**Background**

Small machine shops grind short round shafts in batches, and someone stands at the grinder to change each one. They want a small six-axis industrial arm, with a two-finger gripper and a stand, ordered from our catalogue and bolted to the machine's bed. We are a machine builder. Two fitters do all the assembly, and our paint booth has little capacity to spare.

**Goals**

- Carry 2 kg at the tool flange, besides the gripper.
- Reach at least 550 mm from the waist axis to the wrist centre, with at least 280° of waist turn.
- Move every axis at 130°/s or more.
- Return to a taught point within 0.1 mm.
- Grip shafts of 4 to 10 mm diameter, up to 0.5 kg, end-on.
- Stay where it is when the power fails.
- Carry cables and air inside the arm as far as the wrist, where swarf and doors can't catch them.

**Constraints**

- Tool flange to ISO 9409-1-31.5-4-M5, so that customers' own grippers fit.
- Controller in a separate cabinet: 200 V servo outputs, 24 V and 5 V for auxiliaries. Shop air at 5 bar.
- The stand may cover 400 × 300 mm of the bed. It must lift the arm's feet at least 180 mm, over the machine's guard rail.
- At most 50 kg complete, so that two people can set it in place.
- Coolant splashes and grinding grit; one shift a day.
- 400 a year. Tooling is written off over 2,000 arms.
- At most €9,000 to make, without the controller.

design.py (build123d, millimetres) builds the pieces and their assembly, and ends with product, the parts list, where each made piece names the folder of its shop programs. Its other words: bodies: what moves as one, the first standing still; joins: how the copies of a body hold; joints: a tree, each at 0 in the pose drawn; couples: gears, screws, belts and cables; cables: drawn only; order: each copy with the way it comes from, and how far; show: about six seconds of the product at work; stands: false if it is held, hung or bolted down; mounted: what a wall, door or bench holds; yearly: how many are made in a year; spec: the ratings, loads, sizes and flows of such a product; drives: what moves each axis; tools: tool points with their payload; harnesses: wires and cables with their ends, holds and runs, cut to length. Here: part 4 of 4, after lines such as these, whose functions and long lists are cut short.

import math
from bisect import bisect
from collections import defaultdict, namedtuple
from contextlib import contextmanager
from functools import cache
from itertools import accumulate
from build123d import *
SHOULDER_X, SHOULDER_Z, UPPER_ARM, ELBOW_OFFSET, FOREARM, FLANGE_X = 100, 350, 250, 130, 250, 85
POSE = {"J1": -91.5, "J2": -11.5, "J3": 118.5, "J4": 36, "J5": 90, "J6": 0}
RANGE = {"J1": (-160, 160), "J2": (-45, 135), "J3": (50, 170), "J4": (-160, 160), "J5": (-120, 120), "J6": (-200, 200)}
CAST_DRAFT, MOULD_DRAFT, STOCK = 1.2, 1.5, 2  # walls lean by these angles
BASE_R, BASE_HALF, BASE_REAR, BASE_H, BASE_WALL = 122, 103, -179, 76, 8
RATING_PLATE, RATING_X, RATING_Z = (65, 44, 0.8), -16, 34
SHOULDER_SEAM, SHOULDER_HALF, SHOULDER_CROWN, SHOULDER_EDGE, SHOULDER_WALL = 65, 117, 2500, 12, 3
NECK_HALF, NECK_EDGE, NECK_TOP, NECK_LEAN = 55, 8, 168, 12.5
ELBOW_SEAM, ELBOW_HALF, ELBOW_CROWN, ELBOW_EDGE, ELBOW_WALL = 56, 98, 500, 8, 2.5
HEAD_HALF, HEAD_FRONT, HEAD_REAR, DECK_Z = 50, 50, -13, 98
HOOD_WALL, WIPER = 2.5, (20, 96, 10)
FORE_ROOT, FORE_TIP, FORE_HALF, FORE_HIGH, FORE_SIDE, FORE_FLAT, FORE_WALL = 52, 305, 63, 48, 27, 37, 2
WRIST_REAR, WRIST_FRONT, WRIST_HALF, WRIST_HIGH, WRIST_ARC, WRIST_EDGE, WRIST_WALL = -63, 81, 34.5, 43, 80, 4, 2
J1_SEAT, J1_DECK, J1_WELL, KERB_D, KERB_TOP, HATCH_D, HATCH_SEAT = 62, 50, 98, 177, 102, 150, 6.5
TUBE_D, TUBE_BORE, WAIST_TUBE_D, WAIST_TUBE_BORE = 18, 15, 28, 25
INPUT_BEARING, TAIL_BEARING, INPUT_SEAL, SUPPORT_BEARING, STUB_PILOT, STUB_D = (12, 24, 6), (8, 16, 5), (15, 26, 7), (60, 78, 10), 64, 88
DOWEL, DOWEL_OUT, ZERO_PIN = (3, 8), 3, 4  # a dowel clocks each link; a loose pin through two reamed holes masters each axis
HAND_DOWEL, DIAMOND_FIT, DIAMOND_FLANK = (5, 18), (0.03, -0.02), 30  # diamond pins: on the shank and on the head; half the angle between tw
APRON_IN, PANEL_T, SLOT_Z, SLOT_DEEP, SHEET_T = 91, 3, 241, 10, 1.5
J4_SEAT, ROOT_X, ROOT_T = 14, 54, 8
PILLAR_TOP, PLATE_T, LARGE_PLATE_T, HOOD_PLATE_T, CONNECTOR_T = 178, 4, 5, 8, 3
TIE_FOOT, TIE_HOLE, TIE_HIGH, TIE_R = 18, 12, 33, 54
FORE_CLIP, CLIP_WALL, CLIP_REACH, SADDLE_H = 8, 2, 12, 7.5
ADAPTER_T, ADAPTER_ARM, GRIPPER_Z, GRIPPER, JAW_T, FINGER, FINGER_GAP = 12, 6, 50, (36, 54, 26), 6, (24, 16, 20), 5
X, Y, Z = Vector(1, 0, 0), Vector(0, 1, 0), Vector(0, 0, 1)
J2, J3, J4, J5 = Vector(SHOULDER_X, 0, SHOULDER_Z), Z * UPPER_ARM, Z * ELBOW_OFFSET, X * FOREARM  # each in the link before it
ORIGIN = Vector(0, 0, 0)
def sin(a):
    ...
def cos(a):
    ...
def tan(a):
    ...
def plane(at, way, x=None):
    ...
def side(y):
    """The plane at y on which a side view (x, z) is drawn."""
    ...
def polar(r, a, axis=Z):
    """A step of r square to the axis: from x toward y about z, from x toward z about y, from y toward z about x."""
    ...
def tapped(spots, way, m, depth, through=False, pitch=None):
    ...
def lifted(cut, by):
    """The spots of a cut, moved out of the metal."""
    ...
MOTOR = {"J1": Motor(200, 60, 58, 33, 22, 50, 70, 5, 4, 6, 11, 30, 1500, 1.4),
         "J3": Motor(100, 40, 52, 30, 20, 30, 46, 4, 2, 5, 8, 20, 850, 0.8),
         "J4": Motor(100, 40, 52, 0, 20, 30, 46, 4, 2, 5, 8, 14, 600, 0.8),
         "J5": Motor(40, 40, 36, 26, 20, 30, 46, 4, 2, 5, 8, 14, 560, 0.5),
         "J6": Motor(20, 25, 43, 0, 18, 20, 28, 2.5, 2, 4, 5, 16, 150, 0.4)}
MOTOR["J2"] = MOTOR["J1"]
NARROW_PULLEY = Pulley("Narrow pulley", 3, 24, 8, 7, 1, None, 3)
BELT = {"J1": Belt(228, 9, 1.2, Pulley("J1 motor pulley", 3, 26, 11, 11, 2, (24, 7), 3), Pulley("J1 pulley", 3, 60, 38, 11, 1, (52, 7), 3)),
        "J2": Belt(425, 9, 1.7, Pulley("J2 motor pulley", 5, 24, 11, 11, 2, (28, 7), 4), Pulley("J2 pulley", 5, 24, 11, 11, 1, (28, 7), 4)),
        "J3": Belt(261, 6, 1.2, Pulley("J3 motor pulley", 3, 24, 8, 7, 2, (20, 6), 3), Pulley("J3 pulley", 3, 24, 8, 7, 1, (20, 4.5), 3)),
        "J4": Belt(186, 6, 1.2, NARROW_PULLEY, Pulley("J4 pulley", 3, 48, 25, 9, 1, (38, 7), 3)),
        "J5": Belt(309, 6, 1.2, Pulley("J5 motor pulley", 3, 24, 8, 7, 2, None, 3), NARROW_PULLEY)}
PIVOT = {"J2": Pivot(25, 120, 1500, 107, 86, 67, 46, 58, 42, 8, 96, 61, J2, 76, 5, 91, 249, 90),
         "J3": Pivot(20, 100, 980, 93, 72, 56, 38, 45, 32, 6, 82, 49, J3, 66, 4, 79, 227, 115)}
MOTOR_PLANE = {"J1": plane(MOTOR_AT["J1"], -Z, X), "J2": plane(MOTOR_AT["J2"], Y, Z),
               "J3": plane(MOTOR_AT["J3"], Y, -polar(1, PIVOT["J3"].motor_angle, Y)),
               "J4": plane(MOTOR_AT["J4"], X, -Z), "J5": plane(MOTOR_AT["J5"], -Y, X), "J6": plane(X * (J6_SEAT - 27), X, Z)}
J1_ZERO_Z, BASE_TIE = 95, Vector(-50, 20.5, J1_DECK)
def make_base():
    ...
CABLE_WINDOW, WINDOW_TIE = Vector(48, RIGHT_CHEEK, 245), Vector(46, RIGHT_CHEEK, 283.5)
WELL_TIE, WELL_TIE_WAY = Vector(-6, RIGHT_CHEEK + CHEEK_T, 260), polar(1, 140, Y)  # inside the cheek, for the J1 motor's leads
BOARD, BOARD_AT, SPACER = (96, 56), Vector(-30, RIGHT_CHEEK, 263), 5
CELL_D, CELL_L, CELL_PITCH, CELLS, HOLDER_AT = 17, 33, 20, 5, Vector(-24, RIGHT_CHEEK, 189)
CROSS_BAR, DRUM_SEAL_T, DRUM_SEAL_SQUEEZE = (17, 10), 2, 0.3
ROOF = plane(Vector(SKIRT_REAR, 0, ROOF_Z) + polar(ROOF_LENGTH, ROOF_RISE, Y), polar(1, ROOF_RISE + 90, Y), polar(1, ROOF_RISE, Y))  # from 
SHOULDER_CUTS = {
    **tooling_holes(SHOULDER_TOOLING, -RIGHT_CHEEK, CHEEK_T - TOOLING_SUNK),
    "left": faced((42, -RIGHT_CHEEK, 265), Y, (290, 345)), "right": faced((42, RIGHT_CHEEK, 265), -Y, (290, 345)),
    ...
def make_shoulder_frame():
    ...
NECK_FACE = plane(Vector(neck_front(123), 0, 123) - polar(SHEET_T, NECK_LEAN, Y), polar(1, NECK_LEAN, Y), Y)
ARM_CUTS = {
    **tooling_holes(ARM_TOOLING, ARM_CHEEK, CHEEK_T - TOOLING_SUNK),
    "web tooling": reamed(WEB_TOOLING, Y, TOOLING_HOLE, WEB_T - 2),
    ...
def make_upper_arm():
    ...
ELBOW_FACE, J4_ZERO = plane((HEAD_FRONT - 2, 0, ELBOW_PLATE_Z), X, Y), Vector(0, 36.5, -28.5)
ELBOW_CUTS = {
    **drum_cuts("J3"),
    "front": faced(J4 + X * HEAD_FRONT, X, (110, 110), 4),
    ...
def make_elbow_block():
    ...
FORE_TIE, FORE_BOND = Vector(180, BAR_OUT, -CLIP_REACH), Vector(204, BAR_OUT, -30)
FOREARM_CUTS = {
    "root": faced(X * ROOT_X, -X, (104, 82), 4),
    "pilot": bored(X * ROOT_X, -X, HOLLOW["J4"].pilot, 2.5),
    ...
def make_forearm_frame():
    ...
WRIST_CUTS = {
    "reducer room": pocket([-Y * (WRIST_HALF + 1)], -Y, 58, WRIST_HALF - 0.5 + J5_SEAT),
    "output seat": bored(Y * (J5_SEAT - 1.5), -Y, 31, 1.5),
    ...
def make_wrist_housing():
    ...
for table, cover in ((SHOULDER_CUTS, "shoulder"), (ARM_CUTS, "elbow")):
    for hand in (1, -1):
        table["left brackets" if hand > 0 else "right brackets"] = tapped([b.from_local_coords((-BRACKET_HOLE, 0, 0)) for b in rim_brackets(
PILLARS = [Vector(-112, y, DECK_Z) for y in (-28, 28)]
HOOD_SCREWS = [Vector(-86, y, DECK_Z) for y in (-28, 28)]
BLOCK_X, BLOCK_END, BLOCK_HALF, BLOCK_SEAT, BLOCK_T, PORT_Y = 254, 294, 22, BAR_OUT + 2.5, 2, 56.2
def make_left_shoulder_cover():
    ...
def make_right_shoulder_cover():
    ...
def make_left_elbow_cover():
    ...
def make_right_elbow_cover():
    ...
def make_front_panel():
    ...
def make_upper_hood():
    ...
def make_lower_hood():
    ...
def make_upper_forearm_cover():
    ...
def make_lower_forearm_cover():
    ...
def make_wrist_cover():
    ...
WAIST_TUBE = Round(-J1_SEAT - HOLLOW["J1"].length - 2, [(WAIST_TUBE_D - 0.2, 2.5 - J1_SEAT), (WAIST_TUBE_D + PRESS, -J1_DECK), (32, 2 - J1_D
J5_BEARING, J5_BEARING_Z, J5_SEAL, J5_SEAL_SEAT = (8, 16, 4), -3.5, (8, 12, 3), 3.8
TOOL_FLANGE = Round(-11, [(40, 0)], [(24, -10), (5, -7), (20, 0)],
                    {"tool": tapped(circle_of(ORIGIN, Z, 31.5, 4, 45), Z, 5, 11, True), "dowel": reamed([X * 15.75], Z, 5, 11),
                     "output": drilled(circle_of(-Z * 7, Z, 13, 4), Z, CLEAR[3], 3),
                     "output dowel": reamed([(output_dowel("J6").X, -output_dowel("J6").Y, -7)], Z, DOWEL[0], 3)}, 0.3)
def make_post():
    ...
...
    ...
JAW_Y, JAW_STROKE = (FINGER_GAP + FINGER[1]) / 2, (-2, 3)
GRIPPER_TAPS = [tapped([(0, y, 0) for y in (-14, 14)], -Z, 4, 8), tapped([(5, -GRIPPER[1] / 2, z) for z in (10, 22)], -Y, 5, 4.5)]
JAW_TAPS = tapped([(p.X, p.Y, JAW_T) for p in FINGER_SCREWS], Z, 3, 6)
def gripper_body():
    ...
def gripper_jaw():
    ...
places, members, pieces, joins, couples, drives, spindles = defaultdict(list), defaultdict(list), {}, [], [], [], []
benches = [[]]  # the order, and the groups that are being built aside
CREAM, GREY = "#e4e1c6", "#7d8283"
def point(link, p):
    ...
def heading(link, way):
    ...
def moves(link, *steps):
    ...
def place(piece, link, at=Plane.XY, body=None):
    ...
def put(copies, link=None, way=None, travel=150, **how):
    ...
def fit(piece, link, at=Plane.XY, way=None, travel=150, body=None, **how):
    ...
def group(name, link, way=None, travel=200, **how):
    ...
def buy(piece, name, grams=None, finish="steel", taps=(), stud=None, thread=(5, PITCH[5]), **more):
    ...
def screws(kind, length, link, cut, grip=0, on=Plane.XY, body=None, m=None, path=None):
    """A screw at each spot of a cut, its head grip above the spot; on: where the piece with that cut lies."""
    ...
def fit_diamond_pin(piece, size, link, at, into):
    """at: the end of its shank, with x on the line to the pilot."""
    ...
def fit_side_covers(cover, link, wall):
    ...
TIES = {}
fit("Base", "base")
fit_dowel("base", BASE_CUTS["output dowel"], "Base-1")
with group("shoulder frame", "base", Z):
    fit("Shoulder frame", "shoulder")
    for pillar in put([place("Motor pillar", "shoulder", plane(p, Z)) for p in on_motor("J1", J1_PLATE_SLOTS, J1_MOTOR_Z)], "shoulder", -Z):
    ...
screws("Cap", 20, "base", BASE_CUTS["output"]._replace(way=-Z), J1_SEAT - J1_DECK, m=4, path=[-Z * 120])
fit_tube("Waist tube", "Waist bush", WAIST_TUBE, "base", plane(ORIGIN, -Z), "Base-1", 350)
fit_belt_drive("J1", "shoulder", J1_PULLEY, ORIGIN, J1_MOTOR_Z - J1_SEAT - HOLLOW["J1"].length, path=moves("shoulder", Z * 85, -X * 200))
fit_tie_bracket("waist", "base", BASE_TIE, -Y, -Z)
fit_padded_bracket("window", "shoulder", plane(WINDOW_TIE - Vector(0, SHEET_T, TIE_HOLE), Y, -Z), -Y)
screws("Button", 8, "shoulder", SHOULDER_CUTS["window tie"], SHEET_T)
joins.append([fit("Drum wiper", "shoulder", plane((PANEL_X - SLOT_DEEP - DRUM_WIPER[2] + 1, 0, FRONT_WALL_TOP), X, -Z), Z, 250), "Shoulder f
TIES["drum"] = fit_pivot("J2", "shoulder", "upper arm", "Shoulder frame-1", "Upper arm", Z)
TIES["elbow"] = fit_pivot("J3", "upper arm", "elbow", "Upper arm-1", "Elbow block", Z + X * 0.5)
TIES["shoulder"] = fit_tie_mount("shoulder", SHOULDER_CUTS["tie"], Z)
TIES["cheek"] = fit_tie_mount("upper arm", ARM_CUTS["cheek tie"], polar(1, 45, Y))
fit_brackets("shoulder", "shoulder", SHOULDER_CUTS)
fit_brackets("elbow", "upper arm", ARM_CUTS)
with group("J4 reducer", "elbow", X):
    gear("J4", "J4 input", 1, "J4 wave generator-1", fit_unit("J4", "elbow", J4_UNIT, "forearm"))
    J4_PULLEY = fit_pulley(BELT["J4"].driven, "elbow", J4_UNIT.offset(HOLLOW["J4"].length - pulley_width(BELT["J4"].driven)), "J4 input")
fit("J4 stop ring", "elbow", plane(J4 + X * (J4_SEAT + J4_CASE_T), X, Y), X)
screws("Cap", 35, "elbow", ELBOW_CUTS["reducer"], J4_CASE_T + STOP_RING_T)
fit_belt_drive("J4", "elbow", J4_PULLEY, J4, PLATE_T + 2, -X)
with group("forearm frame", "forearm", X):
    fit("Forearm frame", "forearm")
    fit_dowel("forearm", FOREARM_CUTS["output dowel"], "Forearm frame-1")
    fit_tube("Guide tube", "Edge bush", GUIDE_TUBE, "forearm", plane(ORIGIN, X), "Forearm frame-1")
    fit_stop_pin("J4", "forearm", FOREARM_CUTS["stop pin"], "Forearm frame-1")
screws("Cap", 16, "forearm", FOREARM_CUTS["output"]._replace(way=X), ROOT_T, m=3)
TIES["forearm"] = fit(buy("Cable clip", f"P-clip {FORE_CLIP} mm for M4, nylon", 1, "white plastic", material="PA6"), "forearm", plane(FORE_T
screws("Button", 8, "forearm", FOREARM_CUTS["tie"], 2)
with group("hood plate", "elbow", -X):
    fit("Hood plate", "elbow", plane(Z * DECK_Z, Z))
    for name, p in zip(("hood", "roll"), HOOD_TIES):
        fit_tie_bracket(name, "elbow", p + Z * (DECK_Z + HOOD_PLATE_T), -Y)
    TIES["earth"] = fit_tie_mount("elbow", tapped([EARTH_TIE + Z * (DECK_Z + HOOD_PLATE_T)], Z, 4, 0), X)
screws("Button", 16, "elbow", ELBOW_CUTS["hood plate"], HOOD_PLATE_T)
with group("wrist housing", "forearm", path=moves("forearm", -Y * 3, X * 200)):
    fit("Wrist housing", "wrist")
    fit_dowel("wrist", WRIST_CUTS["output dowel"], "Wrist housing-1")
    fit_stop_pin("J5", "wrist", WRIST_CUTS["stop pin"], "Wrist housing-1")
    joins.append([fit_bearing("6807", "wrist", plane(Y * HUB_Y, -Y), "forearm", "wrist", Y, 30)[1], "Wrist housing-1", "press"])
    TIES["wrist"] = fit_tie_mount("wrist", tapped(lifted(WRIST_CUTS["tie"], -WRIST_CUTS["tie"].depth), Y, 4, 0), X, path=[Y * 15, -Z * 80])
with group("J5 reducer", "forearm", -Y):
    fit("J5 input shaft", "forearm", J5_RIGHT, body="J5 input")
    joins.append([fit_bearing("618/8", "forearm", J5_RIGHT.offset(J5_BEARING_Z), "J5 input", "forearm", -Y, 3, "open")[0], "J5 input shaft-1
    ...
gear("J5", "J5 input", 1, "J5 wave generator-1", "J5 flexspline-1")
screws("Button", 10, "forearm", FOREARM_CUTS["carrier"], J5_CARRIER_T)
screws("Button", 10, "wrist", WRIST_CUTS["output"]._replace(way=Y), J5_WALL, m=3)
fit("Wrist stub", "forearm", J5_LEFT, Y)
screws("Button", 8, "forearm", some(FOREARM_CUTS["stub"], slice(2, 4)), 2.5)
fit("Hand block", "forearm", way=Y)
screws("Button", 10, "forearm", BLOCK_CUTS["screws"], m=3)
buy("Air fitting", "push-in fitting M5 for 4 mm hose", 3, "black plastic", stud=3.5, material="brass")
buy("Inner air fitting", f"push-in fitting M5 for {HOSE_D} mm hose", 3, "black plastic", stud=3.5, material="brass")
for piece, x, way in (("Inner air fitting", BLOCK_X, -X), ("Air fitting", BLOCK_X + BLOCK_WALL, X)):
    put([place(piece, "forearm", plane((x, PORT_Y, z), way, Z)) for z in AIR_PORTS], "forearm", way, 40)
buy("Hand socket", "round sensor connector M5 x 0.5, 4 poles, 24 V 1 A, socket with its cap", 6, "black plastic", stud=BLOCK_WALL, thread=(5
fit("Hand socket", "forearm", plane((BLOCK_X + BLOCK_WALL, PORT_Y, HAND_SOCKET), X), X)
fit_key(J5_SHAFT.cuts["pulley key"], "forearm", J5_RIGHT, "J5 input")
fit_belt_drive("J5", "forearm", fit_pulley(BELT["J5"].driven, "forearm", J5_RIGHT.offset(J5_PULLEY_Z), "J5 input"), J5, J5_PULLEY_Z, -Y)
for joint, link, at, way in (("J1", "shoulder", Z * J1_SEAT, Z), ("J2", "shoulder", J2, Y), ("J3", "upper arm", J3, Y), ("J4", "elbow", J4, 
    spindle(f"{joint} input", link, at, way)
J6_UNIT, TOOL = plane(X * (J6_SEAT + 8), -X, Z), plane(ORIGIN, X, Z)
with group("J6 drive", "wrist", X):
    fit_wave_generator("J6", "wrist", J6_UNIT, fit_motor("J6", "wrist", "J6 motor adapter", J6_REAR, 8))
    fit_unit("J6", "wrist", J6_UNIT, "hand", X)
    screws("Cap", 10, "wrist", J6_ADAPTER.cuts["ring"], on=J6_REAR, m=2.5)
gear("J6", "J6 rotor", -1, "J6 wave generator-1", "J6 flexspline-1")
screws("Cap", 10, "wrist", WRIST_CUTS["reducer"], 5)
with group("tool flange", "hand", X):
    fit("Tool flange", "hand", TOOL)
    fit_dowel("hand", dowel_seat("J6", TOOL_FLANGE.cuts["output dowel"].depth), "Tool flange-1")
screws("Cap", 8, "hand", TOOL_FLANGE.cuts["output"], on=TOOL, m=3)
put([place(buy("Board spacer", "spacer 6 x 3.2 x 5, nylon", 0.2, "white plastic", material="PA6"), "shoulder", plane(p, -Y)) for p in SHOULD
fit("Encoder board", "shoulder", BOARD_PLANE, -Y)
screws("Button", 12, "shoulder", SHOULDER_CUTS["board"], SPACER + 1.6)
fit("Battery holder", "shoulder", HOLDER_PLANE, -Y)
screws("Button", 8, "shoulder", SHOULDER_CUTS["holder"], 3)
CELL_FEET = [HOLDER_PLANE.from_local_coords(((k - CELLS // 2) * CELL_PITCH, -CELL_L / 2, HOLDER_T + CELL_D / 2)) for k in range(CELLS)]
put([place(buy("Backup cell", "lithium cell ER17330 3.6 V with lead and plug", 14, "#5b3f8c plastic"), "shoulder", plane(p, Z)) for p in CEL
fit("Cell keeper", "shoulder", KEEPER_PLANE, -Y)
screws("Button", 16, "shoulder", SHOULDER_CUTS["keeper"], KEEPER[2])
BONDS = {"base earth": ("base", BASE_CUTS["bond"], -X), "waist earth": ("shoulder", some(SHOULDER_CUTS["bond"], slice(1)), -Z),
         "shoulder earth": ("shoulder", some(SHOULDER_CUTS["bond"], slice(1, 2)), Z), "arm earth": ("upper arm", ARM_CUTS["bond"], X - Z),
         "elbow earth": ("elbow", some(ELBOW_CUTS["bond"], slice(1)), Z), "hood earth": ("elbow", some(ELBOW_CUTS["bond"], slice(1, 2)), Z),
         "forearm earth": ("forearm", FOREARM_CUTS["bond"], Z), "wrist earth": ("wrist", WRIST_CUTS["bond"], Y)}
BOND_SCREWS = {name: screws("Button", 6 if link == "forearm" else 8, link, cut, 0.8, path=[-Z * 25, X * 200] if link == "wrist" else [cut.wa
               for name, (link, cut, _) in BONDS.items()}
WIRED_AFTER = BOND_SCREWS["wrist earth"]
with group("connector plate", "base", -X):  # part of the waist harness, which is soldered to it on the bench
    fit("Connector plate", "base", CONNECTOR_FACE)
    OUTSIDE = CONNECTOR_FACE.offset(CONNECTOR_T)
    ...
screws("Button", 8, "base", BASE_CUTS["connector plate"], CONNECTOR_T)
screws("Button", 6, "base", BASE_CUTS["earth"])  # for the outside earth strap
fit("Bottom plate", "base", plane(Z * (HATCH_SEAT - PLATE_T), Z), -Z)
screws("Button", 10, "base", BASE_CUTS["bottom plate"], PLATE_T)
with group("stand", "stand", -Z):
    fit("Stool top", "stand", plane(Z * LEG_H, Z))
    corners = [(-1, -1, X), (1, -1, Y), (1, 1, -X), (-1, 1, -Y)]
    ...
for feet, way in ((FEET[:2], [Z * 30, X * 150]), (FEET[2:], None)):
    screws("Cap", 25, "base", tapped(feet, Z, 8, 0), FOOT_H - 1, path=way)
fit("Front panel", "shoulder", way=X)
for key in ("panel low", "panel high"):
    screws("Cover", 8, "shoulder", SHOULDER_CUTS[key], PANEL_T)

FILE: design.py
with group("rear panel", "shoulder", -X):
    fit("Rear panel", "shoulder")
    joins.append([fit("Drum seal", "shoulder", ROOF.offset(-SHEET_T - DRUM_SEAL_T), -ROOF.z_dir, 300), "Rear panel-1", "glue"])
    for y in (WELL_HALF + GASKET_SQUEEZE, GASKET_T - GASKET_SQUEEZE - WELL_HALF):
        joins.append([fit("Panel gasket", "shoulder", side(y), Y * y, 30), "Rear panel-1", "glue"])
screws("Button", 8, "shoulder", SHOULDER_CUTS["rear panel"], SHEET_T)
screws("Button", 8, "shoulder", REAR_PANEL.cuts[1], m=3)
fit_side_covers("shoulder", "shoulder", SHOULDER_WALL)
joins.append([fit("Elbow wiper", "upper arm", plane((2, 0, NECK_TOP), Z), X), "Upper arm-1", "glue"])
fit("Neck cover", "upper arm", NECK_FACE, NECK_FACE.z_dir, 30)
screws("Button", 6, "upper arm", ARM_CUTS["neck cover"], SHEET_T)
fit_side_covers("elbow", "upper arm", ELBOW_WALL)
fit("Elbow plate", "elbow", ELBOW_FACE, path=moves("elbow", X * 3, Y * 200))
screws("Button", 6, "elbow", ELBOW_CUTS["plate"], SHEET_T)
BASE_SIDE = plane((RATING_X, (RATING_Z + STOCK) * tan(CAST_DRAFT) - BASE_HALF, RATING_Z), (0, -cos(CAST_DRAFT), sin(CAST_DRAFT)))
joins.append([fit("Rating plate", "base", BASE_SIDE, -Y), "Base-1", "glue"])
fit("Lower hood", "elbow", path=moves("elbow", -Z * 3, -X * 280))
screws("Cover", 8, "elbow", tapped(HOOD_SCREWS, -Z, 3, 0), HOOD_WALL)
put([place("Hood pillar", "elbow", plane(p + Z * HOOD_PLATE_T, Z)) for p in PILLARS], "elbow", Z)
screws("Cover", 16, "elbow", tapped(PILLARS, -Z, 3, 0), HOOD_WALL)
fit("Upper hood", "elbow", way=Z)
screws("Cover", 8, "elbow", tapped([Vector(p.X, p.Y, PILLAR_TOP) for p in PILLARS] + ELBOW_CUTS["hood"].spots, Z, 3, 0), HOOD_WALL)
fit("Wrist cover", "wrist", path=moves("wrist", -Z * 45, X * 200))
screws("Cover", 8, "wrist", WRIST_CUTS["cover"], WRIST_WALL, path=[-Z * 25, X * 200])
for word, way in (("Upper", [Z * 70]), ("Lower", [-Z * 22, X * 10 - Z * 14, X * 18 - Z * 4, -Z * 60])):
    fit(f"{word} forearm cover", "forearm", path=moves("forearm", *way))
    screws("Cover", 8, "forearm", FOREARM_CUTS[f"{word.lower()} cover"], FORE_WALL)
fit("Port strip", "forearm", PORT_STRIP, Y)
screws("Button", 6, "forearm", BLOCK_CUTS["strip"], SHEET_T)

# ---------------------------------------------------------------- gripper
GRIPPER_PLANE = plane(TOOL.from_local_coords((GRIPPER_Z, 0, ADAPTER_T)), X, Z)
GRIPPER_NAME = "parallel gripper with air cylinder, 20 mm bore, 10 mm stroke"
JAWS = {"right jaw": plane(GRIPPER_PLANE.from_local_coords((0, JAW_Y, GRIPPER[0])), X, Z), "left jaw": plane(GRIPPER_PLANE.from_local_coords((0, -JAW_Y, GRIPPER[0])), X, -Z)}
with group("gripper", "hand", X):
    unit = put([place(buy("Gripper body", GRIPPER_NAME, 150, "#9a9070 paint", GRIPPER_TAPS, material="aluminium"), "hand", GRIPPER_PLANE),
                *(place(buy("Gripper jaw", GRIPPER_NAME, 30, taps=[JAW_TAPS]), "hand", at, jaw) for jaw, at in JAWS.items())])
    for (jaw, at), copy in zip(JAWS.items(), unit[1:]):
        fit("Finger", "hand", at.offset(JAW_T), X, body=jaw)
        screws("Cap", 25, "hand", JAW_TAPS, FINGER[0] - 4, at, jaw)
        drives.append({"joint": jaw, "by": [unit[0], copy], "rated": 42, "peak": 60, "speed": 50})
    put([place("Air fitting", "hand", plane(GRIPPER_PLANE.from_local_coords(p), Y)) for p in GRIPPER_TAPS[1].spots], "hand", Y)
    fit("Gripper adapter", "hand", TOOL, -X)
    screws("Button", 12, "hand", GRIPPER_TAPS[0], ADAPTER_ARM, GRIPPER_PLANE)
    fit_diamond_pin("Dowel", HAND_DOWEL, "hand", plane(TOOL.from_local_coords(ADAPTER_CUTS["dowel"].spots[0]), -X, Z), "Gripper adapter-1")
screws("Cap", 20, "hand", TOOL_FLANGE.cuts["tool"], ADAPTER_T, TOOL)

# ================================================================ wiring
# The controller, in a cabinet of its own, holds the fuses, the amplifiers, the brake outputs and the stop circuit, which cuts both
#   earth: from the power socket to a screw in the base casting, and on in AWG18 to a screw in each link; each motor has a PE wire too
#   200 V three-phase, one amplifier a motor, 1.4 A rated and 4.2 A peak at most: power socket, U V W PE to each motor
#   24 V, one brake output each for J1, J2, J3 and J5, 0.35 A: power socket, two wires in the motor's power plug
#   5 V, 0.5 A, and a screened serial pair for each encoder: signal socket, encoder board, five wires to each encoder
#   3.6 V backup from five cells plugged into the board, in the same five wires
#   24 V, 0.05 A, and two inputs for a hand's switches: signal socket to the hand socket
#   air, 5 bar, from a valve outside: two inlets to the hand block, and coiled lines on to the gripper
ENCODER_PINS = {j: ["+5V", "GND", "BACKUP", f"{j}_SD+", f"{j}_SD-"] for j in POSE}
TRUNK_PINS = ["+5V", "GND"] * 2 + [net for pins in ENCODER_PINS.values() for net in pins[3:]]
HAND_PINS = ["HAND_24V", "HAND_IN1", "HAND_0V", "HAND_IN2"]
BOARD_PLUGS = {"J1": (16, 17), "J2": (12, 1), **{f"J{k + 3}": (16 * (k - CELLS // 2), -22) for k in range(CELLS)}}
MOTOR_LINK = dict(zip(POSE, ("shoulder", "shoulder", "upper arm", "elbow", "forearm", "wrist")))


def end(on, by, link, at, out, row=None, **more):
    return {"on": on, "by": by, "at": point(link, at), "out": heading(link, out), **({"row": heading(link, row)} if row else {}), **more}


def hold(link, at, along, **by):
    return {"at": point(link, at), "along": heading(link, along), **by}


def via(link, *spots):
    return [point(link, p) for p in spots]


def socket_end(piece, x, count):
    """Solder cups in three rows behind a panel connector, wired while its plate lies on the bench."""
    pins = {str(k + 1): point("base", OUTSIDE.from_local_coords((x + 3 * (k // 3 - (count / 3 - 1) / 2), 4 * (k % 3 - 1), -10))) for k in range(count)}
    return end(f"{piece}-1", "solder", "base", OUTSIDE.from_local_coords((x, 0, -10)), X, Y, pins=pins, after="Inlet nut-2")


# The harnesses part under the right shoulder cover and under the hood. One by one these plugs pass the waist tube or the guide tube, so that the J1 and J4 belts come off
SHOULDER_PLUGS = {"elbow power": ("Micro-Fit 2x5", (42, -84, 168)), "wrist power": ("Micro-Fit 2x6", (54, -95, 168)), "hand lines": ("DF11 2x2", (58, -105, 168)),
                  "coupler 1": ("fitting", (37, -94, 160)), "coupler 2": ("fitting", (41, -104, 160))}
HOOD_PLUGS = {"pitch power": ("Micro-Fit 2x3", (-142, -36, 146)), "twist power": ("Micro-Fit 2x2", (-146, -23, 143)),
              "wrist signal": ("DF11 2x5", (-142, -36, 116)), "hand signal": ("DF11 2x2", (-142, -22, 110)),
              "union 1": ("fitting", (-132, -44, 130)), "union 2": ("fitting", (-140, -33, 130))}


def inline_ends(plugs, link, other, out, row):
    return {name: {"body": link, "by": by, "at": point(link, at), "out": heading(link, out), "row": heading(link, row), "mates": f"{other}.{name}"}
            for name, (by, at) in plugs.items()}


# Each harness is made and tested on the bench, and is drawn in with its plugs on: the arm's from the shoulder up, the forearm's from the wrist back,
# and the waist's through the base's rear opening and up the tube, until its connector plate meets the base
waist, arm, fore = ({"name": name, "after": after, "wires": [], "cables": []} for name, after in (("Waist", "@connector plate"), ("Arm", WIRED_AFTER), ("Forearm", WIRED_AFTER)))
waist["ends"] = {"power": socket_end("Power socket", SOCKETS[0], 36), "signal": socket_end("Signal socket", SOCKETS[1], 24),
                 "trunk": {"board": "Encoder board-1", "ref": "J1"}, **inline_ends(SHOULDER_PLUGS, "shoulder", "Arm", Z, X)}
arm["ends"] = {"encoders": {"board": "Encoder board-1", "ref": "J2"}, **inline_ends(SHOULDER_PLUGS, "shoulder", "Waist", -Z, X), **inline_ends(HOOD_PLUGS, "elbow", "Forearm", X, Y)}
fore["ends"] = {**inline_ends(HOOD_PLUGS, "elbow", "Arm", -X, Y), "hand": end("Hand socket-1", "solder", "forearm", (BLOCK_X, PORT_Y, HAND_SOCKET), -X, Z, pitch=1)}
WIRE = "PTFE flex 600 V"  # every single wire; they lie loose and greased where a joint twists them
taken = defaultdict(int)


def connect(nets, way, size=None, amps=0.01):
    """One wire, or without a size a screened pair, over the next free pins of each end on its way."""
    pins = [[str(taken[name] + k + 1) for k in range(len(nets))] for name in way]
    taken.update({name: taken[name] + len(nets) for name in way})
    for a, b, first, second in zip(way, way[1:], pins, pins[1:]):
        harness = next(h for h in (waist, arm, fore) if a in h["ends"] and b in h["ends"])
        if size:
            harness["wires"].append([nets[0], f"{a}.{first[0]}", f"{b}.{second[0]}", size, amps])
        else:  # the screen is crimped in with the GND wire and has no core of its own here
            harness["cables"].append({"kind": "2x0.08 screened twisted pair robot cable, PTFE", "d": 1.9, "from": a, "to": b,
                                      "cores": [[*core, amps] for core in zip(nets, first, second, ("blue", "violet"))]})


for harness, chain in ((waist, list(BONDS)[:2]), (arm, list(BONDS)[2:5]), (fore, list(BONDS)[5:])):
    for name in chain:
        link, cut, out = BONDS[name]
        harness["ends"][name] = end(BOND_SCREWS[name], "ring M4", link, cut.spots[0], out, cut.way)
    harness["wires"] += [["PE", f"{a}.1", f"{b}.1", f"AWG18 {WIRE} green-yellow", 0] for a, b in zip(chain, chain[1:])]
connect(["PE"], ["power", "base earth"], f"AWG18 {WIRE} green-yellow", 0)
for net, colour in zip(TRUNK_PINS, ["red", "black"] * 2):
    connect([net], ["signal", "trunk"], f"AWG28 {WIRE} {colour}", 0.25)
POWER_PLUGS = {"J3": ["elbow power"], "J4": ["elbow power"], "J5": ["wrist power", "pitch power"], "J6": ["wrist power", "twist power"]}  # on the way to each motor
for joint, link in MOTOR_LINK.items():
    m, at, beyond = MOTOR[joint], MOTOR_PLANE[joint], joint in ("J5", "J6")
    for word, plug, (mouth, _) in zip(("power", "encoder"), (power_plug(m)[0], "JST PH 5"), motor_sockets(m)):
        harness = fore if beyond else waist if (link, word) == ("shoulder", "power") else arm
        harness["ends"][f"{joint} {word}"] = end(f"{joint} motor encoder-1", plug, link, at.from_local_coords(mouth), -at.z_dir, at.x_dir, keyed="a label with the axis")
    power, signal = ["power", *POWER_PLUGS.get(joint, []), f"{joint} power"], ["encoders", *["wrist signal"] * beyond, f"{joint} encoder"]
    gauge = {200: 22, 100: 24}.get(m.watts, 26)
    for phase, colour in zip("UVW", ("red", "white", "black")):
        connect([f"{joint}_{phase}"], power, f"AWG{gauge} {WIRE} {colour}", m.amps)
    connect(["PE"], power, f"AWG{gauge} {WIRE} green-yellow", 0)
    for pole in "+-" * bool(m.brake):
        connect([f"{joint}_BRAKE{pole}"], power, f"AWG28 {WIRE} orange", 0.35)
    for net, colour in zip(ENCODER_PINS[joint], ("red", "black", "brown")):
        connect([net], signal, f"AWG28 {WIRE} {colour}", 0.08)
    for way in (signal, ["signal", "trunk"]):
        connect(ENCODER_PINS[joint][3:], way)
for net in HAND_PINS:
    connect([net], ["signal", "hand lines", "hand signal", "hand"], f"AWG28 {WIRE} grey", 0.05)
for k in (1, 2):
    waist["ends"][f"inlet {k}"] = end(f"Air inlet-{k}", "fitting", "base", OUTSIDE.from_local_coords((*AIR_INLETS[k - 1], -INLET_STUD - INLET_BARB)), X)
    fore["ends"][f"outlet {k}"] = end(f"Inner air fitting-{k}", "fitting", "forearm", (BLOCK_X - FITTING_L, PORT_Y, AIR_PORTS[k - 1]), -X)
    for harness, a, b in ((waist, "inlet", "coupler"), (arm, "coupler", "union"), (fore, "union", "outlet")):
        harness["cables"].append({"kind": f"PU hose {HOSE_D} mm", "d": HOSE_D, "from": f"{a} {k}", "to": f"{b} {k}"})


def sleeved(*run):
    """A span that a joint moves lies in a loose braided sleeve, whose ends pass under its two ties."""
    return {"via": list(run), "cover": "braid"}


waist["holds"] = {
    "box": hold("base", (-100, 0, 46), (1, 0, -0.25)),
    "waist": hold("base", (BASE_TIE.X, 0, J1_DECK - 25), (1, 0, -0.45), tie=TIES["waist"]),
    "window": hold("shoulder", WINDOW_TIE + Vector(0, 20, -TIE_HOLE - 8.5), (0.35, -1, 0), tie=TIES["window"]),
    "well": hold("shoulder", WELL_TIE + Y * (SADDLE_H + 1.8) + Y.cross(WELL_TIE_WAY) * 2, WELL_TIE_WAY, tie=TIES["well"]),
    "drop": hold("shoulder", (48, -95, 226), -Z)}
arm["holds"] = {
    "tail": hold("shoulder", (82, -92, 160), Z),
    "motors": hold("shoulder", (42, -82, 212), (-1, 0, 0.6)),
    "well": hold("shoulder", WELL_TIE + Y * (SADDLE_H + 1.8) - Y.cross(WELL_TIE_WAY) * 2, WELL_TIE_WAY, tie=TIES["well"]),
    "shoulder": hold("shoulder", lifted(SHOULDER_CUTS["tie"], SADDLE_H + 5.5)[0], Z, tie=TIES["shoulder"]),
    "drum": hold("upper arm", lifted(ARM_CUTS["tie"], SADDLE_H + 5.3)[0], Z, tie=TIES["drum"]),
    "neck": hold("upper arm", (-24, -20, 112), (-0.5, -0.4, 1)),
    "cheek": hold("upper arm", lifted(ARM_CUTS["cheek tie"], SADDLE_H + 5)[0], polar(1, 45, Y), tie=TIES["cheek"]),
    "elbow": hold("elbow", lifted(ELBOW_CUTS["tie"], SADDLE_H + 5)[0], polar(1, PIVOT["J3"].tie_angle, Y), tie=TIES["elbow"]),
    "hood": hold("elbow", (HOOD_TIES[0].X, -38, ELBOW_OFFSET), -X, tie=TIES["hood"])}
fore["holds"] = {
    "roll": hold("elbow", (HOOD_TIES[1].X, 0, ELBOW_OFFSET), X, tie=TIES["roll"]),
    "earth": hold("elbow", EARTH_TIE + Z * (DECK_Z + HOOD_PLATE_T + SADDLE_H + 1), X, tie=TIES["earth"]),
    "forearm": hold("forearm", FORE_TIE + Vector(0, FORE_CLIP / 2 + CLIP_WALL, CLIP_REACH), X, by=TIES["forearm"]),
    "wrist": hold("wrist", lifted(WRIST_CUTS["tie"], -8.3 - SADDLE_H)[0], -X, tie=TIES["wrist"])}

waist["runs"] = [
    *([name, free, "box"] for name, free in (("power", 105), ("signal", 95), ("inlet 1", 110), ("inlet 2", 115))),
    ["box", 57, "waist"], ["box", 60, "base earth"],
    sleeved("waist", 380, *via("base", (-18, 0, 19), Z * J1_DECK, -Z * WAIST_TUBE.start), *via("shoulder", (0, 0, 200), (0, 4, 250), (14, 0, 280), (34, -24, 272)), "window"),
    ["window", 115, *via("shoulder", (48, -74, 252), (26, -58, 244)), "well", 115, *via("shoulder", (-26, -40, 290), (-27, -18, 294)), "J1 power"],
    ["window", 75, *via("shoulder", (54, -74, 246)), "J2 power"],
    ["window", 55, *via("shoulder", (62, -84, 268)), "waist earth"],
    ["window", 110, *via("shoulder", (30, -100, 276), (-2, -103, 280)), "trunk"],
    ["window", 70, *via("shoulder", (52, -86, 254)), "drop"],
    *(["drop", free, name] for free, name in zip((55, 55, 60, 70, 70), SHOULDER_PLUGS))]
arm["runs"] = [
    *([name, free, *via("shoulder", ((x + 82) / 2, y, x + 76)), "tail"] for free, (name, (_, (x, y, _))) in zip((100, 78, 76, 114, 110), SHOULDER_PLUGS.items())),
    ["tail", 80, "shoulder"], ["shoulder earth", 65, "shoulder"],
    ["shoulder", 70, *via("shoulder", (76, -86, 212), (60, -82, 204)), "motors"],
    ["motors", 100, *via("shoulder", (22, -98, 238), (-2, -104, 258)), "encoders"],
    ["motors", 60, *via("shoulder", (35, -74, 228)), "J2 encoder"],
    ["motors", 85, *via("shoulder", (35, -74, 230), (22, -58, 238)), "well", 125, *via("shoulder", (-34, -36, 288), (-34, -4, 294)), "J1 encoder"],
    sleeved("shoulder", 230, *via("shoulder", J2 + Vector(-19, -96, -52), J2 + Vector(-8, -86, -14), J2 - Y * 52), *via("upper arm", (0, -20, 18)), "drum"),
    ["drum", 68, "neck"],
    *(["neck", free, *via("upper arm", (x, -44, 150), (x - 8, -54, 168)), f"J3 {word}"] for word, x, free in (("power", -48, 110), ("encoder", -60, 115))),
    ["neck", 130, *via("upper arm", (-44, -44, 152), (-50, -66, 180)), "cheek"],
    ["cheek", 50, "arm earth"], ["hood", 85, "elbow earth"],
    sleeved("cheek", 155, *via("upper arm", J3 + Vector(-13, -74, -12), J3 - Y * 44), *via("elbow", (-8, -18, 17)), "elbow"),
    ["elbow", 115, *via("elbow", (-32, -16, 92)), "hood"],
    *(["hood", 125, *via("elbow", (-98, -38, 142), (-122, -36, 156), (-122, -12, z)), f"J4 {word}"] for word, z in (("power", 162), ("encoder", 170))),
    *(["hood", free, *via("elbow", (-110, -41, at[2])), name] for free, (name, (_, at)) in zip((70, 80, 75, 85, 63, 72), HOOD_PLUGS.items()))]
fore["runs"] = [
    *([name, free, *via("elbow", (-182, at[1] / 2, (at[2] + ELBOW_OFFSET) / 2)), "roll"] for free, (name, (_, at)) in zip((85, 80, 85, 80, 105, 90), HOOD_PLUGS.items())),
    sleeved("roll", 362, *via("forearm", X * HEAD_REAR, X * (ROOT_X + ROOT_T), (96, 26, 0), (130, 54, 0)), "forearm"),
    *(["forearm", free, *via("forearm", (200, 54, z), (184, 55, 2.4 * z), (146, 55, z)), f"J5 {word}"] for word, z, free in (("power", 9, 116), ("encoder", -9, 108))),
    *(["forearm", free, name] for name, free in (("outlet 1", 68), ("outlet 2", 66), ("hand", 80))),
    ["forearm", 140, *via("forearm", J5 + Vector(-14, 54, -3), J5 + Vector(0, 34, 0)), *via("wrist", (8, 18, -12), (20, 6, -21)), "wrist"],
    ["roll", 112, *via("elbow", (-176, 12, 128), (-156, 22, 122)), "earth", 115, *via("elbow", (-40, 36, 140)), "hood earth"],
    ["forearm", 36, "forearm earth"], ["wrist", 55, "wrist earth"],
    *(["wrist", 72, *via("wrist", (-40, y, -12)), f"J6 {word}"] for word, y in (("power", -6), ("encoder", 6)))]
harnesses = [
    waist, arm, fore,
    *({"name": f"Cell lead {k}", "after": WIRED_AFTER,
       "ends": {"cell": end(f"Backup cell-{k}", "lead", "shoulder", foot + Z * CELL_L, Z, X, pitch=2), "plug": {"board": "Encoder board-1", "ref": f"J{k + 2}", "keyed": "any cell may take any socket"}},
       "runs": [["cell", 45, "plug"]], "wires": [[f"CELL{k}", "cell.1", "plug.1", "AWG26 red", 0.001], ["GND", "cell.2", "plug.2", "AWG26 black", 0.001]]} for k, foot in enumerate(CELL_FEET, 1))]

COIL_FROM, COIL_TO, COIL_R, COIL_TURNS, COIL_STEPS, COIL_START = Vector(44, 54, 74), Vector(92, 62, 42), 15, 3, 6, 90
SLACK_LOOP = [((38, 64, 40), X), ((57, 66, 56), Z), ((44, 62, 67), (-1, -0.4, -0.3))]  # the second line hangs in a loop beside the gripper


def coiled_line(k):
    """One of the twin heat-set air lines from the hand block to the gripper."""
    axis, pitch = plane(COIL_FROM, (COIL_TO - COIL_FROM).normalized()), (COIL_TO - COIL_FROM).length / COIL_TURNS
    way = [("forearm", (BLOCK_X + BLOCK_WALL + FITTING_L, PORT_Y, AIR_PORTS[k]), X), ("wrist", (10 + 6 * k, 50, 80 - 8 * k), (1, -0.2, 0.7))]
    for step in range(COIL_STEPS * COIL_TURNS):
        turn = step / COIL_STEPS
        way.append(("wrist", axis.from_local_coords(polar(COIL_R, COIL_START + 360 * turn) + Z * (pitch * turn + 5 * k)),
                    axis.from_local_coords(polar(2 * math.pi * COIL_R, COIL_START + 90 + 360 * turn) + Z * pitch) - axis.origin))
    way += [("hand", at, along) for at, along in SLACK_LOOP if k]
    way.append(("hand", GRIPPER_PLANE.from_local_coords(lifted(GRIPPER_TAPS[1], FITTING_L)[k]), -Y))
    return {"d": 4, "finish": "black plastic", "through": [[link, point(link, at), heading(link, along)] for link, at, along in way]}


coiled_lines = [coiled_line(k) for k in range(len(AIR_PORTS))]

# ================================================================ the product
for material, finish, names in (
        ("aluminium A356", f"{GREY} paint", ["Base"]),
        ("aluminium A356", f"{CREAM} paint", ["Shoulder frame", "Upper arm", "Elbow block", "Forearm frame", "Wrist housing"]),
        ("ABS", f"{CREAM} plastic", ["Left shoulder cover", "Right shoulder cover", "Left elbow cover", "Right elbow cover", "Front panel", "Upper hood", "Lower hood",
                                     "Upper forearm cover", "Lower forearm cover", "Wrist cover"]),
        ("aluminium 5052-H32", f"{CREAM} paint", ["Rear panel", "Neck cover", "Elbow plate", "Port strip"]),
        ("aluminium 5052-H32", "aluminium", ["Rating plate"]),
        ("aluminium 6061-T6", "aluminium", ["Hood plate", "J3 carrier", "J5 carrier", "J6 motor adapter", "Hood pillar"]),
        ("aluminium 6061-T6", "black anodised", ["Hand block", "Gripper adapter"]),
        ("steel C45", "steel", ["J2 input shaft", "J3 input shaft", "J5 input shaft"]),
        ("steel C45", "blackened steel", ["J2 carrier", "Hollow stub", "Wrist stub", "Tool flange", "Waist tube", "Guide tube", "Motor pillar",
                                          "Waist stop pin", "J2 stop block", "J3 stop block", "J4 stop ring", "Finger"]),
        ("mild steel S235", "zinc steel", ["Post", "J1 motor plate", "Small motor plate", "Large motor plate", "Bottom plate"]),
        ("steel DC01", "zinc steel", ["Bearing retainer", "Connector plate", "Cover bracket", "Tie bracket"]),
        ("mild steel S235", "#8fb0a8 paint", ["Stool top", "Stool leg", "Stool foot", "Long rail", "Short rail"]),
        ("rubber NBR", "#4a3a28 rubber", ["Drum seal", "Tie pad", "Elbow wiper"]),
        ("foam", "black foam", ["Panel gasket"]),  # closed-cell NBR sponge
        ("TPU", "#c98a2b rubber", ["Large buffer", "Elbow buffer", "Small buffer"]),  # 95 Shore A
        ("felt", "dark grey felt", ["Drum wiper"]),
        ("PA12", "black plastic", ["Battery holder", "Cell keeper"]),
        ("FR4", "green", ["Encoder board"])):
    pieces.update({name: {"folder": name.lower().replace(" ", "_"), "material": material, "finish": finish} for name in names})

if __name__ == "__main__":
    def copies(name, piece):
        return [at * piece for at in places[name]]

    assembly = Compound(children=[
        *copies("Base", make_base()),  # Base
        *copies("Shoulder frame", make_shoulder_frame()),  # Shoulder frame
        *copies("Motor pillar", make_motor_pillar()),  # Motor pillar
        *copies("Waist stop pin", make_waist_stop_pin()),  # Waist stop pin
        *copies("Large buffer", make_large_buffer()),  # Large buffer
        *copies("J1 reducer ring", reducer_ring("J1")),  # J1 reducer ring
        *copies("J1 reducer output", reducer_cup("J1")),  # J1 reducer output
        *copies("J1 wave generator", hollow_wave_generator("J1")),  # J1 wave generator
        *copies("Clocking dowel", diamond_pin(*DOWEL, DOWEL_OUT)),  # Clocking dowel
        *copies("J1 pulley", timing_pulley(BELT["J1"].driven)),  # J1 pulley
        *copies("Set screw M3x4", screw("Set", 3, 4)),  # Set screw M3x4
        *copies("Cap screw M4x35", screw("Cap", 4, 35)),  # Cap screw M4x35
        *copies("Cap screw M4x20", screw("Cap", 4, 20)),  # Cap screw M4x20
        *copies("Waist tube", make_waist_tube()),  # Waist tube
        *copies("Waist bush", edge_bush(WAIST_TUBE_D, WAIST_TUBE_BORE)),  # Waist bush
        *copies("J1 belt", timing_belt("J1")),  # J1 belt
        *copies("J1 motor plate", make_j1_motor_plate()),  # J1 motor plate
        *copies("J1 motor stator", motor_part(MOTOR["J1"], "stator")),  # J1 motor stator
        *copies("J1 motor rotor", motor_part(MOTOR["J1"], "rotor")),  # J1 motor rotor
        *copies("J1 motor brake", motor_part(MOTOR["J1"], "brake")),  # J1 motor brake
        *copies("J1 motor encoder", motor_part(MOTOR["J1"], "encoder")),  # J1 motor encoder
        *copies("Cap screw M5x12", screw("Cap", 5, 12)),  # Cap screw M5x12
        *copies("J1 motor pulley", timing_pulley(BELT["J1"].driver)),  # J1 motor pulley
        *copies("Cap screw M5x14", screw("Cap", 5, 14)),  # Cap screw M5x14
        *copies("Tie bracket", make_tie_bracket()),  # Tie bracket
        *copies("Tie pad", make_tie_pad()),  # Tie pad
        *copies("Button screw M4x8", screw("Button", 4, 8)),  # Button screw M4x8
        *copies("Drum wiper", make_drum_wiper()),  # Drum wiper
        *copies("Upper arm", make_upper_arm()),  # Upper arm
        *copies("Tie mount", tie_mount()),  # Tie mount
        *copies("Bearing 6812 inner ring", inner_ring("6812")),  # Bearing 6812 inner ring
        *copies("Bearing 6812 outer ring", outer_ring("6812")),  # Bearing 6812 outer ring
        *copies("J2 input shaft", make_j2_input_shaft()),  # J2 input shaft
        *copies("Bearing 6901 inner ring", inner_ring("6901")),  # Bearing 6901 inner ring
        *copies("Bearing 6901 outer ring", outer_ring("6901")),  # Bearing 6901 outer ring
        *copies("E clip", e_clip()),  # E clip
        *copies("J2 carrier", make_j2_carrier()),  # J2 carrier
        *copies("Bearing retainer", make_bearing_retainer()),  # Bearing retainer
        *copies("Button screw M3x6", screw("Button", 3, 6)),  # Button screw M3x6
        *copies("Button screw M4x6", screw("Button", 4, 6)),  # Button screw M4x6
        *copies("Lip seal", lip_seal(*INPUT_SEAL)),  # Lip seal
        *copies("Key 4x14", parallel_key(4, 14)),  # Key 4x14
        *copies("J2 wave generator", wave_generator("J2")),  # J2 wave generator
        *copies("Bearing 688 inner ring", inner_ring("688")),  # Bearing 688 inner ring
        *copies("Bearing 688 outer ring", outer_ring("688")),  # Bearing 688 outer ring
        *copies("J2 reducer ring", reducer_ring("J2")),  # J2 reducer ring
        *copies("J2 flexspline", reducer_cup("J2")),  # J2 flexspline
        *copies("Cap screw M5x25", screw("Cap", 5, 25)),  # Cap screw M5x25
        *copies("Cap screw M8x20", screw("Cap", 8, 20)),  # Cap screw M8x20
        *copies("Hollow stub", make_hollow_stub()),  # Hollow stub
        *copies("J2 pulley", timing_pulley(BELT["J2"].driven)),  # J2 pulley
        *copies("Set screw M4x6", screw("Set", 4, 6)),  # Set screw M4x6
        *copies("J2 belt", timing_belt("J2")),  # J2 belt
        *copies("Large motor plate", make_large_motor_plate()),  # Large motor plate
        *copies("J2 motor stator", motor_part(MOTOR["J2"], "stator")),  # J2 motor stator
        *copies("J2 motor rotor", motor_part(MOTOR["J2"], "rotor")),  # J2 motor rotor
        *copies("J2 motor brake", motor_part(MOTOR["J2"], "brake")),  # J2 motor brake
        *copies("J2 motor encoder", motor_part(MOTOR["J2"], "encoder")),  # J2 motor encoder
        *copies("J2 motor pulley", timing_pulley(BELT["J2"].driver)),  # J2 motor pulley
        *copies("J2 stop block", make_j2_stop_block()),  # J2 stop block
        *copies("Cap screw M6x16", screw("Cap", 6, 16)),  # Cap screw M6x16
        *copies("Elbow block", make_elbow_block()),  # Elbow block
        *copies("J3 input shaft", make_j3_input_shaft()),  # J3 input shaft
        *copies("J3 carrier", make_j3_carrier()),  # J3 carrier
        *copies("J3 wave generator", wave_generator("J3")),  # J3 wave generator
        *copies("J3 reducer ring", reducer_ring("J3")),  # J3 reducer ring
        *copies("J3 flexspline", reducer_cup("J3")),  # J3 flexspline
        *copies("Cap screw M4x12", screw("Cap", 4, 12)),  # Cap screw M4x12
        *copies("Cap screw M6x20", screw("Cap", 6, 20)),  # Cap screw M6x20
        *copies("Key 3x10", parallel_key(3, 10)),  # Key 3x10
        *copies("J3 pulley", timing_pulley(BELT["J3"].driven)),  # J3 pulley
        *copies("J3 belt", timing_belt("J3")),  # J3 belt
        *copies("Small motor plate", make_small_motor_plate()),  # Small motor plate
        *copies("J3 motor stator", motor_part(MOTOR["J3"], "stator")),  # J3 motor stator
        *copies("J3 motor rotor", motor_part(MOTOR["J3"], "rotor")),  # J3 motor rotor
        *copies("J3 motor brake", motor_part(MOTOR["J3"], "brake")),  # J3 motor brake
        *copies("J3 motor encoder", motor_part(MOTOR["J3"], "encoder")),  # J3 motor encoder
        *copies("Cap screw M4x10", screw("Cap", 4, 10)),  # Cap screw M4x10
        *copies("J3 motor pulley", timing_pulley(BELT["J3"].driver)),  # J3 motor pulley
        *copies("Button screw M4x12", screw("Button", 4, 12)),  # Button screw M4x12
        *copies("J3 stop block", make_j3_stop_block()),  # J3 stop block
        *copies("Elbow buffer", make_elbow_buffer()),  # Elbow buffer
        *copies("Cap screw M5x16", screw("Cap", 5, 16)),  # Cap screw M5x16
        *copies("Cover bracket", make_cover_bracket()),  # Cover bracket
        *copies("Clinch nut", clinch_nut()),  # Clinch nut
        *copies("J4 reducer ring", reducer_ring("J4")),  # J4 reducer ring
        *copies("J4 reducer output", reducer_cup("J4")),  # J4 reducer output
        *copies("J4 wave generator", hollow_wave_generator("J4")),  # J4 wave generator
        *copies("J4 pulley", timing_pulley(BELT["J4"].driven)),  # J4 pulley
        *copies("J4 stop ring", make_j4_stop_ring()),  # J4 stop ring
        *copies("Cap screw M3x35", screw("Cap", 3, 35)),  # Cap screw M3x35
        *copies("J4 belt", timing_belt("J4")),  # J4 belt
        *copies("J4 motor stator", motor_part(MOTOR["J4"], "stator")),  # J4 motor stator
        *copies("J4 motor rotor", motor_part(MOTOR["J4"], "rotor")),  # J4 motor rotor
        *copies("J4 motor encoder", motor_part(MOTOR["J4"], "encoder")),  # J4 motor encoder
        *copies("Narrow pulley", timing_pulley(NARROW_PULLEY)),  # Narrow pulley
        *copies("Forearm frame", make_forearm_frame()),  # Forearm frame
        *copies("Guide tube", make_guide_tube()),  # Guide tube
        *copies("Edge bush", edge_bush(TUBE_D, TUBE_BORE)),  # Edge bush
        *copies("Stop pin 6x20", dowel(6, 20)),  # Stop pin 6x20
        *copies("Small buffer", make_small_buffer()),  # Small buffer
        *copies("Cap screw M3x16", screw("Cap", 3, 16)),  # Cap screw M3x16
        *copies("Cable clip", cable_clip(FORE_CLIP)),  # Cable clip
        *copies("Hood plate", make_hood_plate()),  # Hood plate
        *copies("Button screw M4x16", screw("Button", 4, 16)),  # Button screw M4x16
        *copies("Wrist housing", make_wrist_housing()),  # Wrist housing
        *copies("Bearing 6807 inner ring", inner_ring("6807")),  # Bearing 6807 inner ring
        *copies("Bearing 6807 outer ring", outer_ring("6807")),  # Bearing 6807 outer ring
        *copies("J5 input shaft", make_j5_input_shaft()),  # J5 input shaft
        *copies("J5 wave generator", wave_generator("J5")),  # J5 wave generator
        *copies("Bearing 685 inner ring", inner_ring("685")),  # Bearing 685 inner ring
        *copies("Bearing 685 outer ring", outer_ring("685")),  # Bearing 685 outer ring
        *copies("J5 carrier", make_j5_carrier()),  # J5 carrier
        *copies("J5 lip seal", lip_seal(*J5_SEAL)),  # J5 lip seal
        *copies("Bearing 618 inner ring", inner_ring("618/8")),  # Bearing 618 inner ring
        *copies("Bearing 618 outer ring", outer_ring("618/8")),  # Bearing 618 outer ring
        *copies("J5 reducer ring", reducer_ring("J5")),  # J5 reducer ring
        *copies("J5 flexspline", reducer_cup("J5")),  # J5 flexspline
        *copies("Button screw M3x12", screw("Button", 3, 12)),  # Button screw M3x12
        *copies("Button screw M3x10", screw("Button", 3, 10)),  # Button screw M3x10
        *copies("Wrist stub", make_wrist_stub()),  # Wrist stub
        *copies("Button screw M3x8", screw("Button", 3, 8)),  # Button screw M3x8
        *copies("Hand block", make_hand_block()),  # Hand block
        *copies("Air fitting", air_fitting()),  # Air fitting
        *copies("Inner air fitting", air_fitting()),  # Inner air fitting
        *copies("Hand socket", sensor_socket()),  # Hand socket
        *copies("Key 3x8", parallel_key(3, 8)),  # Key 3x8
        *copies("J5 belt", timing_belt("J5")),  # J5 belt
        *copies("J5 motor stator", motor_part(MOTOR["J5"], "stator")),  # J5 motor stator
        *copies("J5 motor rotor", motor_part(MOTOR["J5"], "rotor")),  # J5 motor rotor
        *copies("J5 motor brake", motor_part(MOTOR["J5"], "brake")),  # J5 motor brake
        *copies("J5 motor encoder", motor_part(MOTOR["J5"], "encoder")),  # J5 motor encoder
        *copies("J5 motor pulley", timing_pulley(BELT["J5"].driver)),  # J5 motor pulley
        *copies("Button screw M4x10", screw("Button", 4, 10)),  # Button screw M4x10
        *copies("J6 motor adapter", make_j6_motor_adapter()),  # J6 motor adapter
        *copies("J6 motor stator", motor_part(MOTOR["J6"], "stator")),  # J6 motor stator
        *copies("J6 motor rotor", motor_part(MOTOR["J6"], "rotor")),  # J6 motor rotor
        *copies("J6 motor encoder", motor_part(MOTOR["J6"], "encoder")),  # J6 motor encoder
        *copies("Cap screw M2.5x8", screw("Cap", 2.5, 8)),  # Cap screw M2.5x8
        *copies("J6 wave generator", wave_generator("J6")),  # J6 wave generator
        *copies("J6 reducer ring", reducer_ring("J6")),  # J6 reducer ring
        *copies("J6 flexspline", reducer_cup("J6")),  # J6 flexspline
        *copies("Cap screw M2.5x10", screw("Cap", 2.5, 10)),  # Cap screw M2.5x10
        *copies("Cap screw M3x10", screw("Cap", 3, 10)),  # Cap screw M3x10
        *copies("Tool flange", make_tool_flange()),  # Tool flange
        *copies("Cap screw M3x8", screw("Cap", 3, 8)),  # Cap screw M3x8
        *copies("Board spacer", sleeve(6, 3.2, SPACER)),  # Board spacer
        *copies("Encoder board", make_encoder_board()),  # Encoder board
        *copies("Battery holder", make_battery_holder()),  # Battery holder
        *copies("Backup cell", sleeve(CELL_D, 0, CELL_L)),  # Backup cell
        *copies("Cell keeper", make_cell_keeper()),  # Cell keeper
        *copies("Button screw M3x16", screw("Button", 3, 16)),  # Button screw M3x16
        *copies("Connector plate", make_connector_plate()),  # Connector plate
        *copies("Power socket", panel_socket()),  # Power socket
        *copies("Signal socket", panel_socket()),  # Signal socket
        *copies("Air inlet", air_fitting(INLET_STUD, INLET_BARB)),  # Air inlet
        *copies("Inlet nut", nut(5, 8, 4.7)),  # Inlet nut
        *copies("Bottom plate", make_bottom_plate()),  # Bottom plate
        *copies("Stool top", make_stool_top()),  # Stool top
        *copies("Stool leg", make_stool_leg()),  # Stool leg
        *copies("Long rail", make_long_rail()),  # Long rail
        *copies("Stool foot", make_stool_foot()),  # Stool foot
        *copies("Short rail", make_short_rail()),  # Short rail
        *copies("Post", make_post()),  # Post
        *copies("Cap screw M8x25", screw("Cap", 8, 25)),  # Cap screw M8x25
        *copies("Front panel", make_front_panel()),  # Front panel
        *copies("Cover screw M3x8", cover_screw(8)),  # Cover screw M3x8
        *copies("Cover screw M3x16", cover_screw(16)),  # Cover screw M3x16
        *copies("Drum seal", make_drum_seal()),  # Drum seal
        *copies("Panel gasket", make_panel_gasket()),  # Panel gasket
        *copies("Rear panel", make_rear_panel()),  # Rear panel
        *copies("Left shoulder cover", make_left_shoulder_cover()),  # Left shoulder cover
        *copies("Right shoulder cover", make_right_shoulder_cover()),  # Right shoulder cover
        *copies("Elbow wiper", make_elbow_wiper()),  # Elbow wiper
        *copies("Neck cover", make_neck_cover()),  # Neck cover
        *copies("Left elbow cover", make_left_elbow_cover()),  # Left elbow cover
        *copies("Right elbow cover", make_right_elbow_cover()),  # Right elbow cover
        *copies("Elbow plate", make_elbow_plate()),  # Elbow plate
        *copies("Rating plate", make_rating_plate()),  # Rating plate
        *copies("Lower hood", make_lower_hood()),  # Lower hood
        *copies("Hood pillar", make_hood_pillar()),  # Hood pillar
        *copies("Upper hood", make_upper_hood()),  # Upper hood
        *copies("Wrist cover", make_wrist_cover()),  # Wrist cover
        *copies("Upper forearm cover", make_upper_forearm_cover()),  # Upper forearm cover
        *copies("Lower forearm cover", make_lower_forearm_cover()),  # Lower forearm cover
        *copies("Port strip", make_port_strip()),  # Port strip
        *copies("Gripper body", gripper_body()),  # Gripper body
        *copies("Gripper jaw", gripper_jaw()),  # Gripper jaw
        *copies("Finger", make_finger()),  # Finger
        *copies("Cap screw M3x25", screw("Cap", 3, 25)),  # Cap screw M3x25
        *copies("Gripper adapter", make_gripper_adapter()),  # Gripper adapter

        *copies("Dowel", diamond_pin(*HAND_DOWEL, HAND_DOWEL[1] - ADAPTER_T)),  # Dowel
        *copies("Cap screw M5x20", screw("Cap", 5, 20)),  # Cap screw M5x20
    ])

AXES = [("J1", "base", "shoulder", Z), ("J2", "shoulder", "upper arm", Y), ("J3", "upper arm", "elbow", Y),
        ("J4", "elbow", "forearm", X), ("J5", "forearm", "wrist", Y), ("J6", "wrist", "hand", X)]


def move(seconds, *angles, jaws=0):
    return {"move": {**{j: a - POSE[j] for j, a in zip(POSE, angles)}, **dict.fromkeys(JAWS, jaws)}, "seconds": seconds}


product = {
    "name": "Six-axis industrial arm, 2 kg, with gripper and stand",
    "yearly": 400,
    "pieces": pieces,
    "bodies": dict(members),
    "joins": joins,
    "joints": [*({"name": j, "type": "hinge", "on": on, "moves": link, "at": point(link, ORIGIN), "axis": heading(link, axis), "range": [a - POSE[j] for a in RANGE[j]]}
                 for j, on, link, axis in AXES), *spindles,
               *({"name": jaw, "type": "slide", "on": "hand", "moves": jaw, "at": point("hand", at.origin), "axis": heading("hand", at.y_dir), "range": JAW_STROKE} for jaw, at in JAWS.items())],
    "couples": couples,
    "drives": drives,
    "tools": [{"on": "Tool flange-1", "at": point("hand", ORIGIN), "payload_kg": 2}],
    "harnesses": harnesses,
    "cables": coiled_lines,  # heat-set coils keep a shape that a laid hose would lose, so they stand here and not in a harness
    "order": benches[0],
    "show": [move(1.3, -75, 42, 118, 0, 20, 0, jaws=3), move(0.5, -75, 54, 114, 0, 12, 0, jaws=3), move(0.3, -75, 54, 114, 0, 12, 0, jaws=-2),
             move(0.7, -75, 15, 115, 0, 50, 0, jaws=-2), move(1.8, 95, 25, 95, 90, 90, 120, jaws=-2), move(0.3, 95, 25, 95, 90, 90, 120, jaws=3), move(1.9, *POSE.values())],
    "stands": False,
    "mounted": legs,  # the stretched arm would tip a loose stool: an M10 bolt through each leg's foot holds it to the grinder's bed
    "spec": {"grams": 36000 + 8500 + 500,
             "volts": 200,  # from the controller's amplifiers, behind its fuses and contactor
             "flows": [{"of": "air", "bar": 5, "bore": 2, "in": point("base", OUTSIDE.from_local_coords((*inlet, FITTING_L - 2))),
                        "out": point("forearm", (BLOCK_X + BLOCK_WALL + FITTING_L - 2, PORT_Y, z))} for inlet, z in zip(AIR_INLETS, AIR_PORTS)]},
}
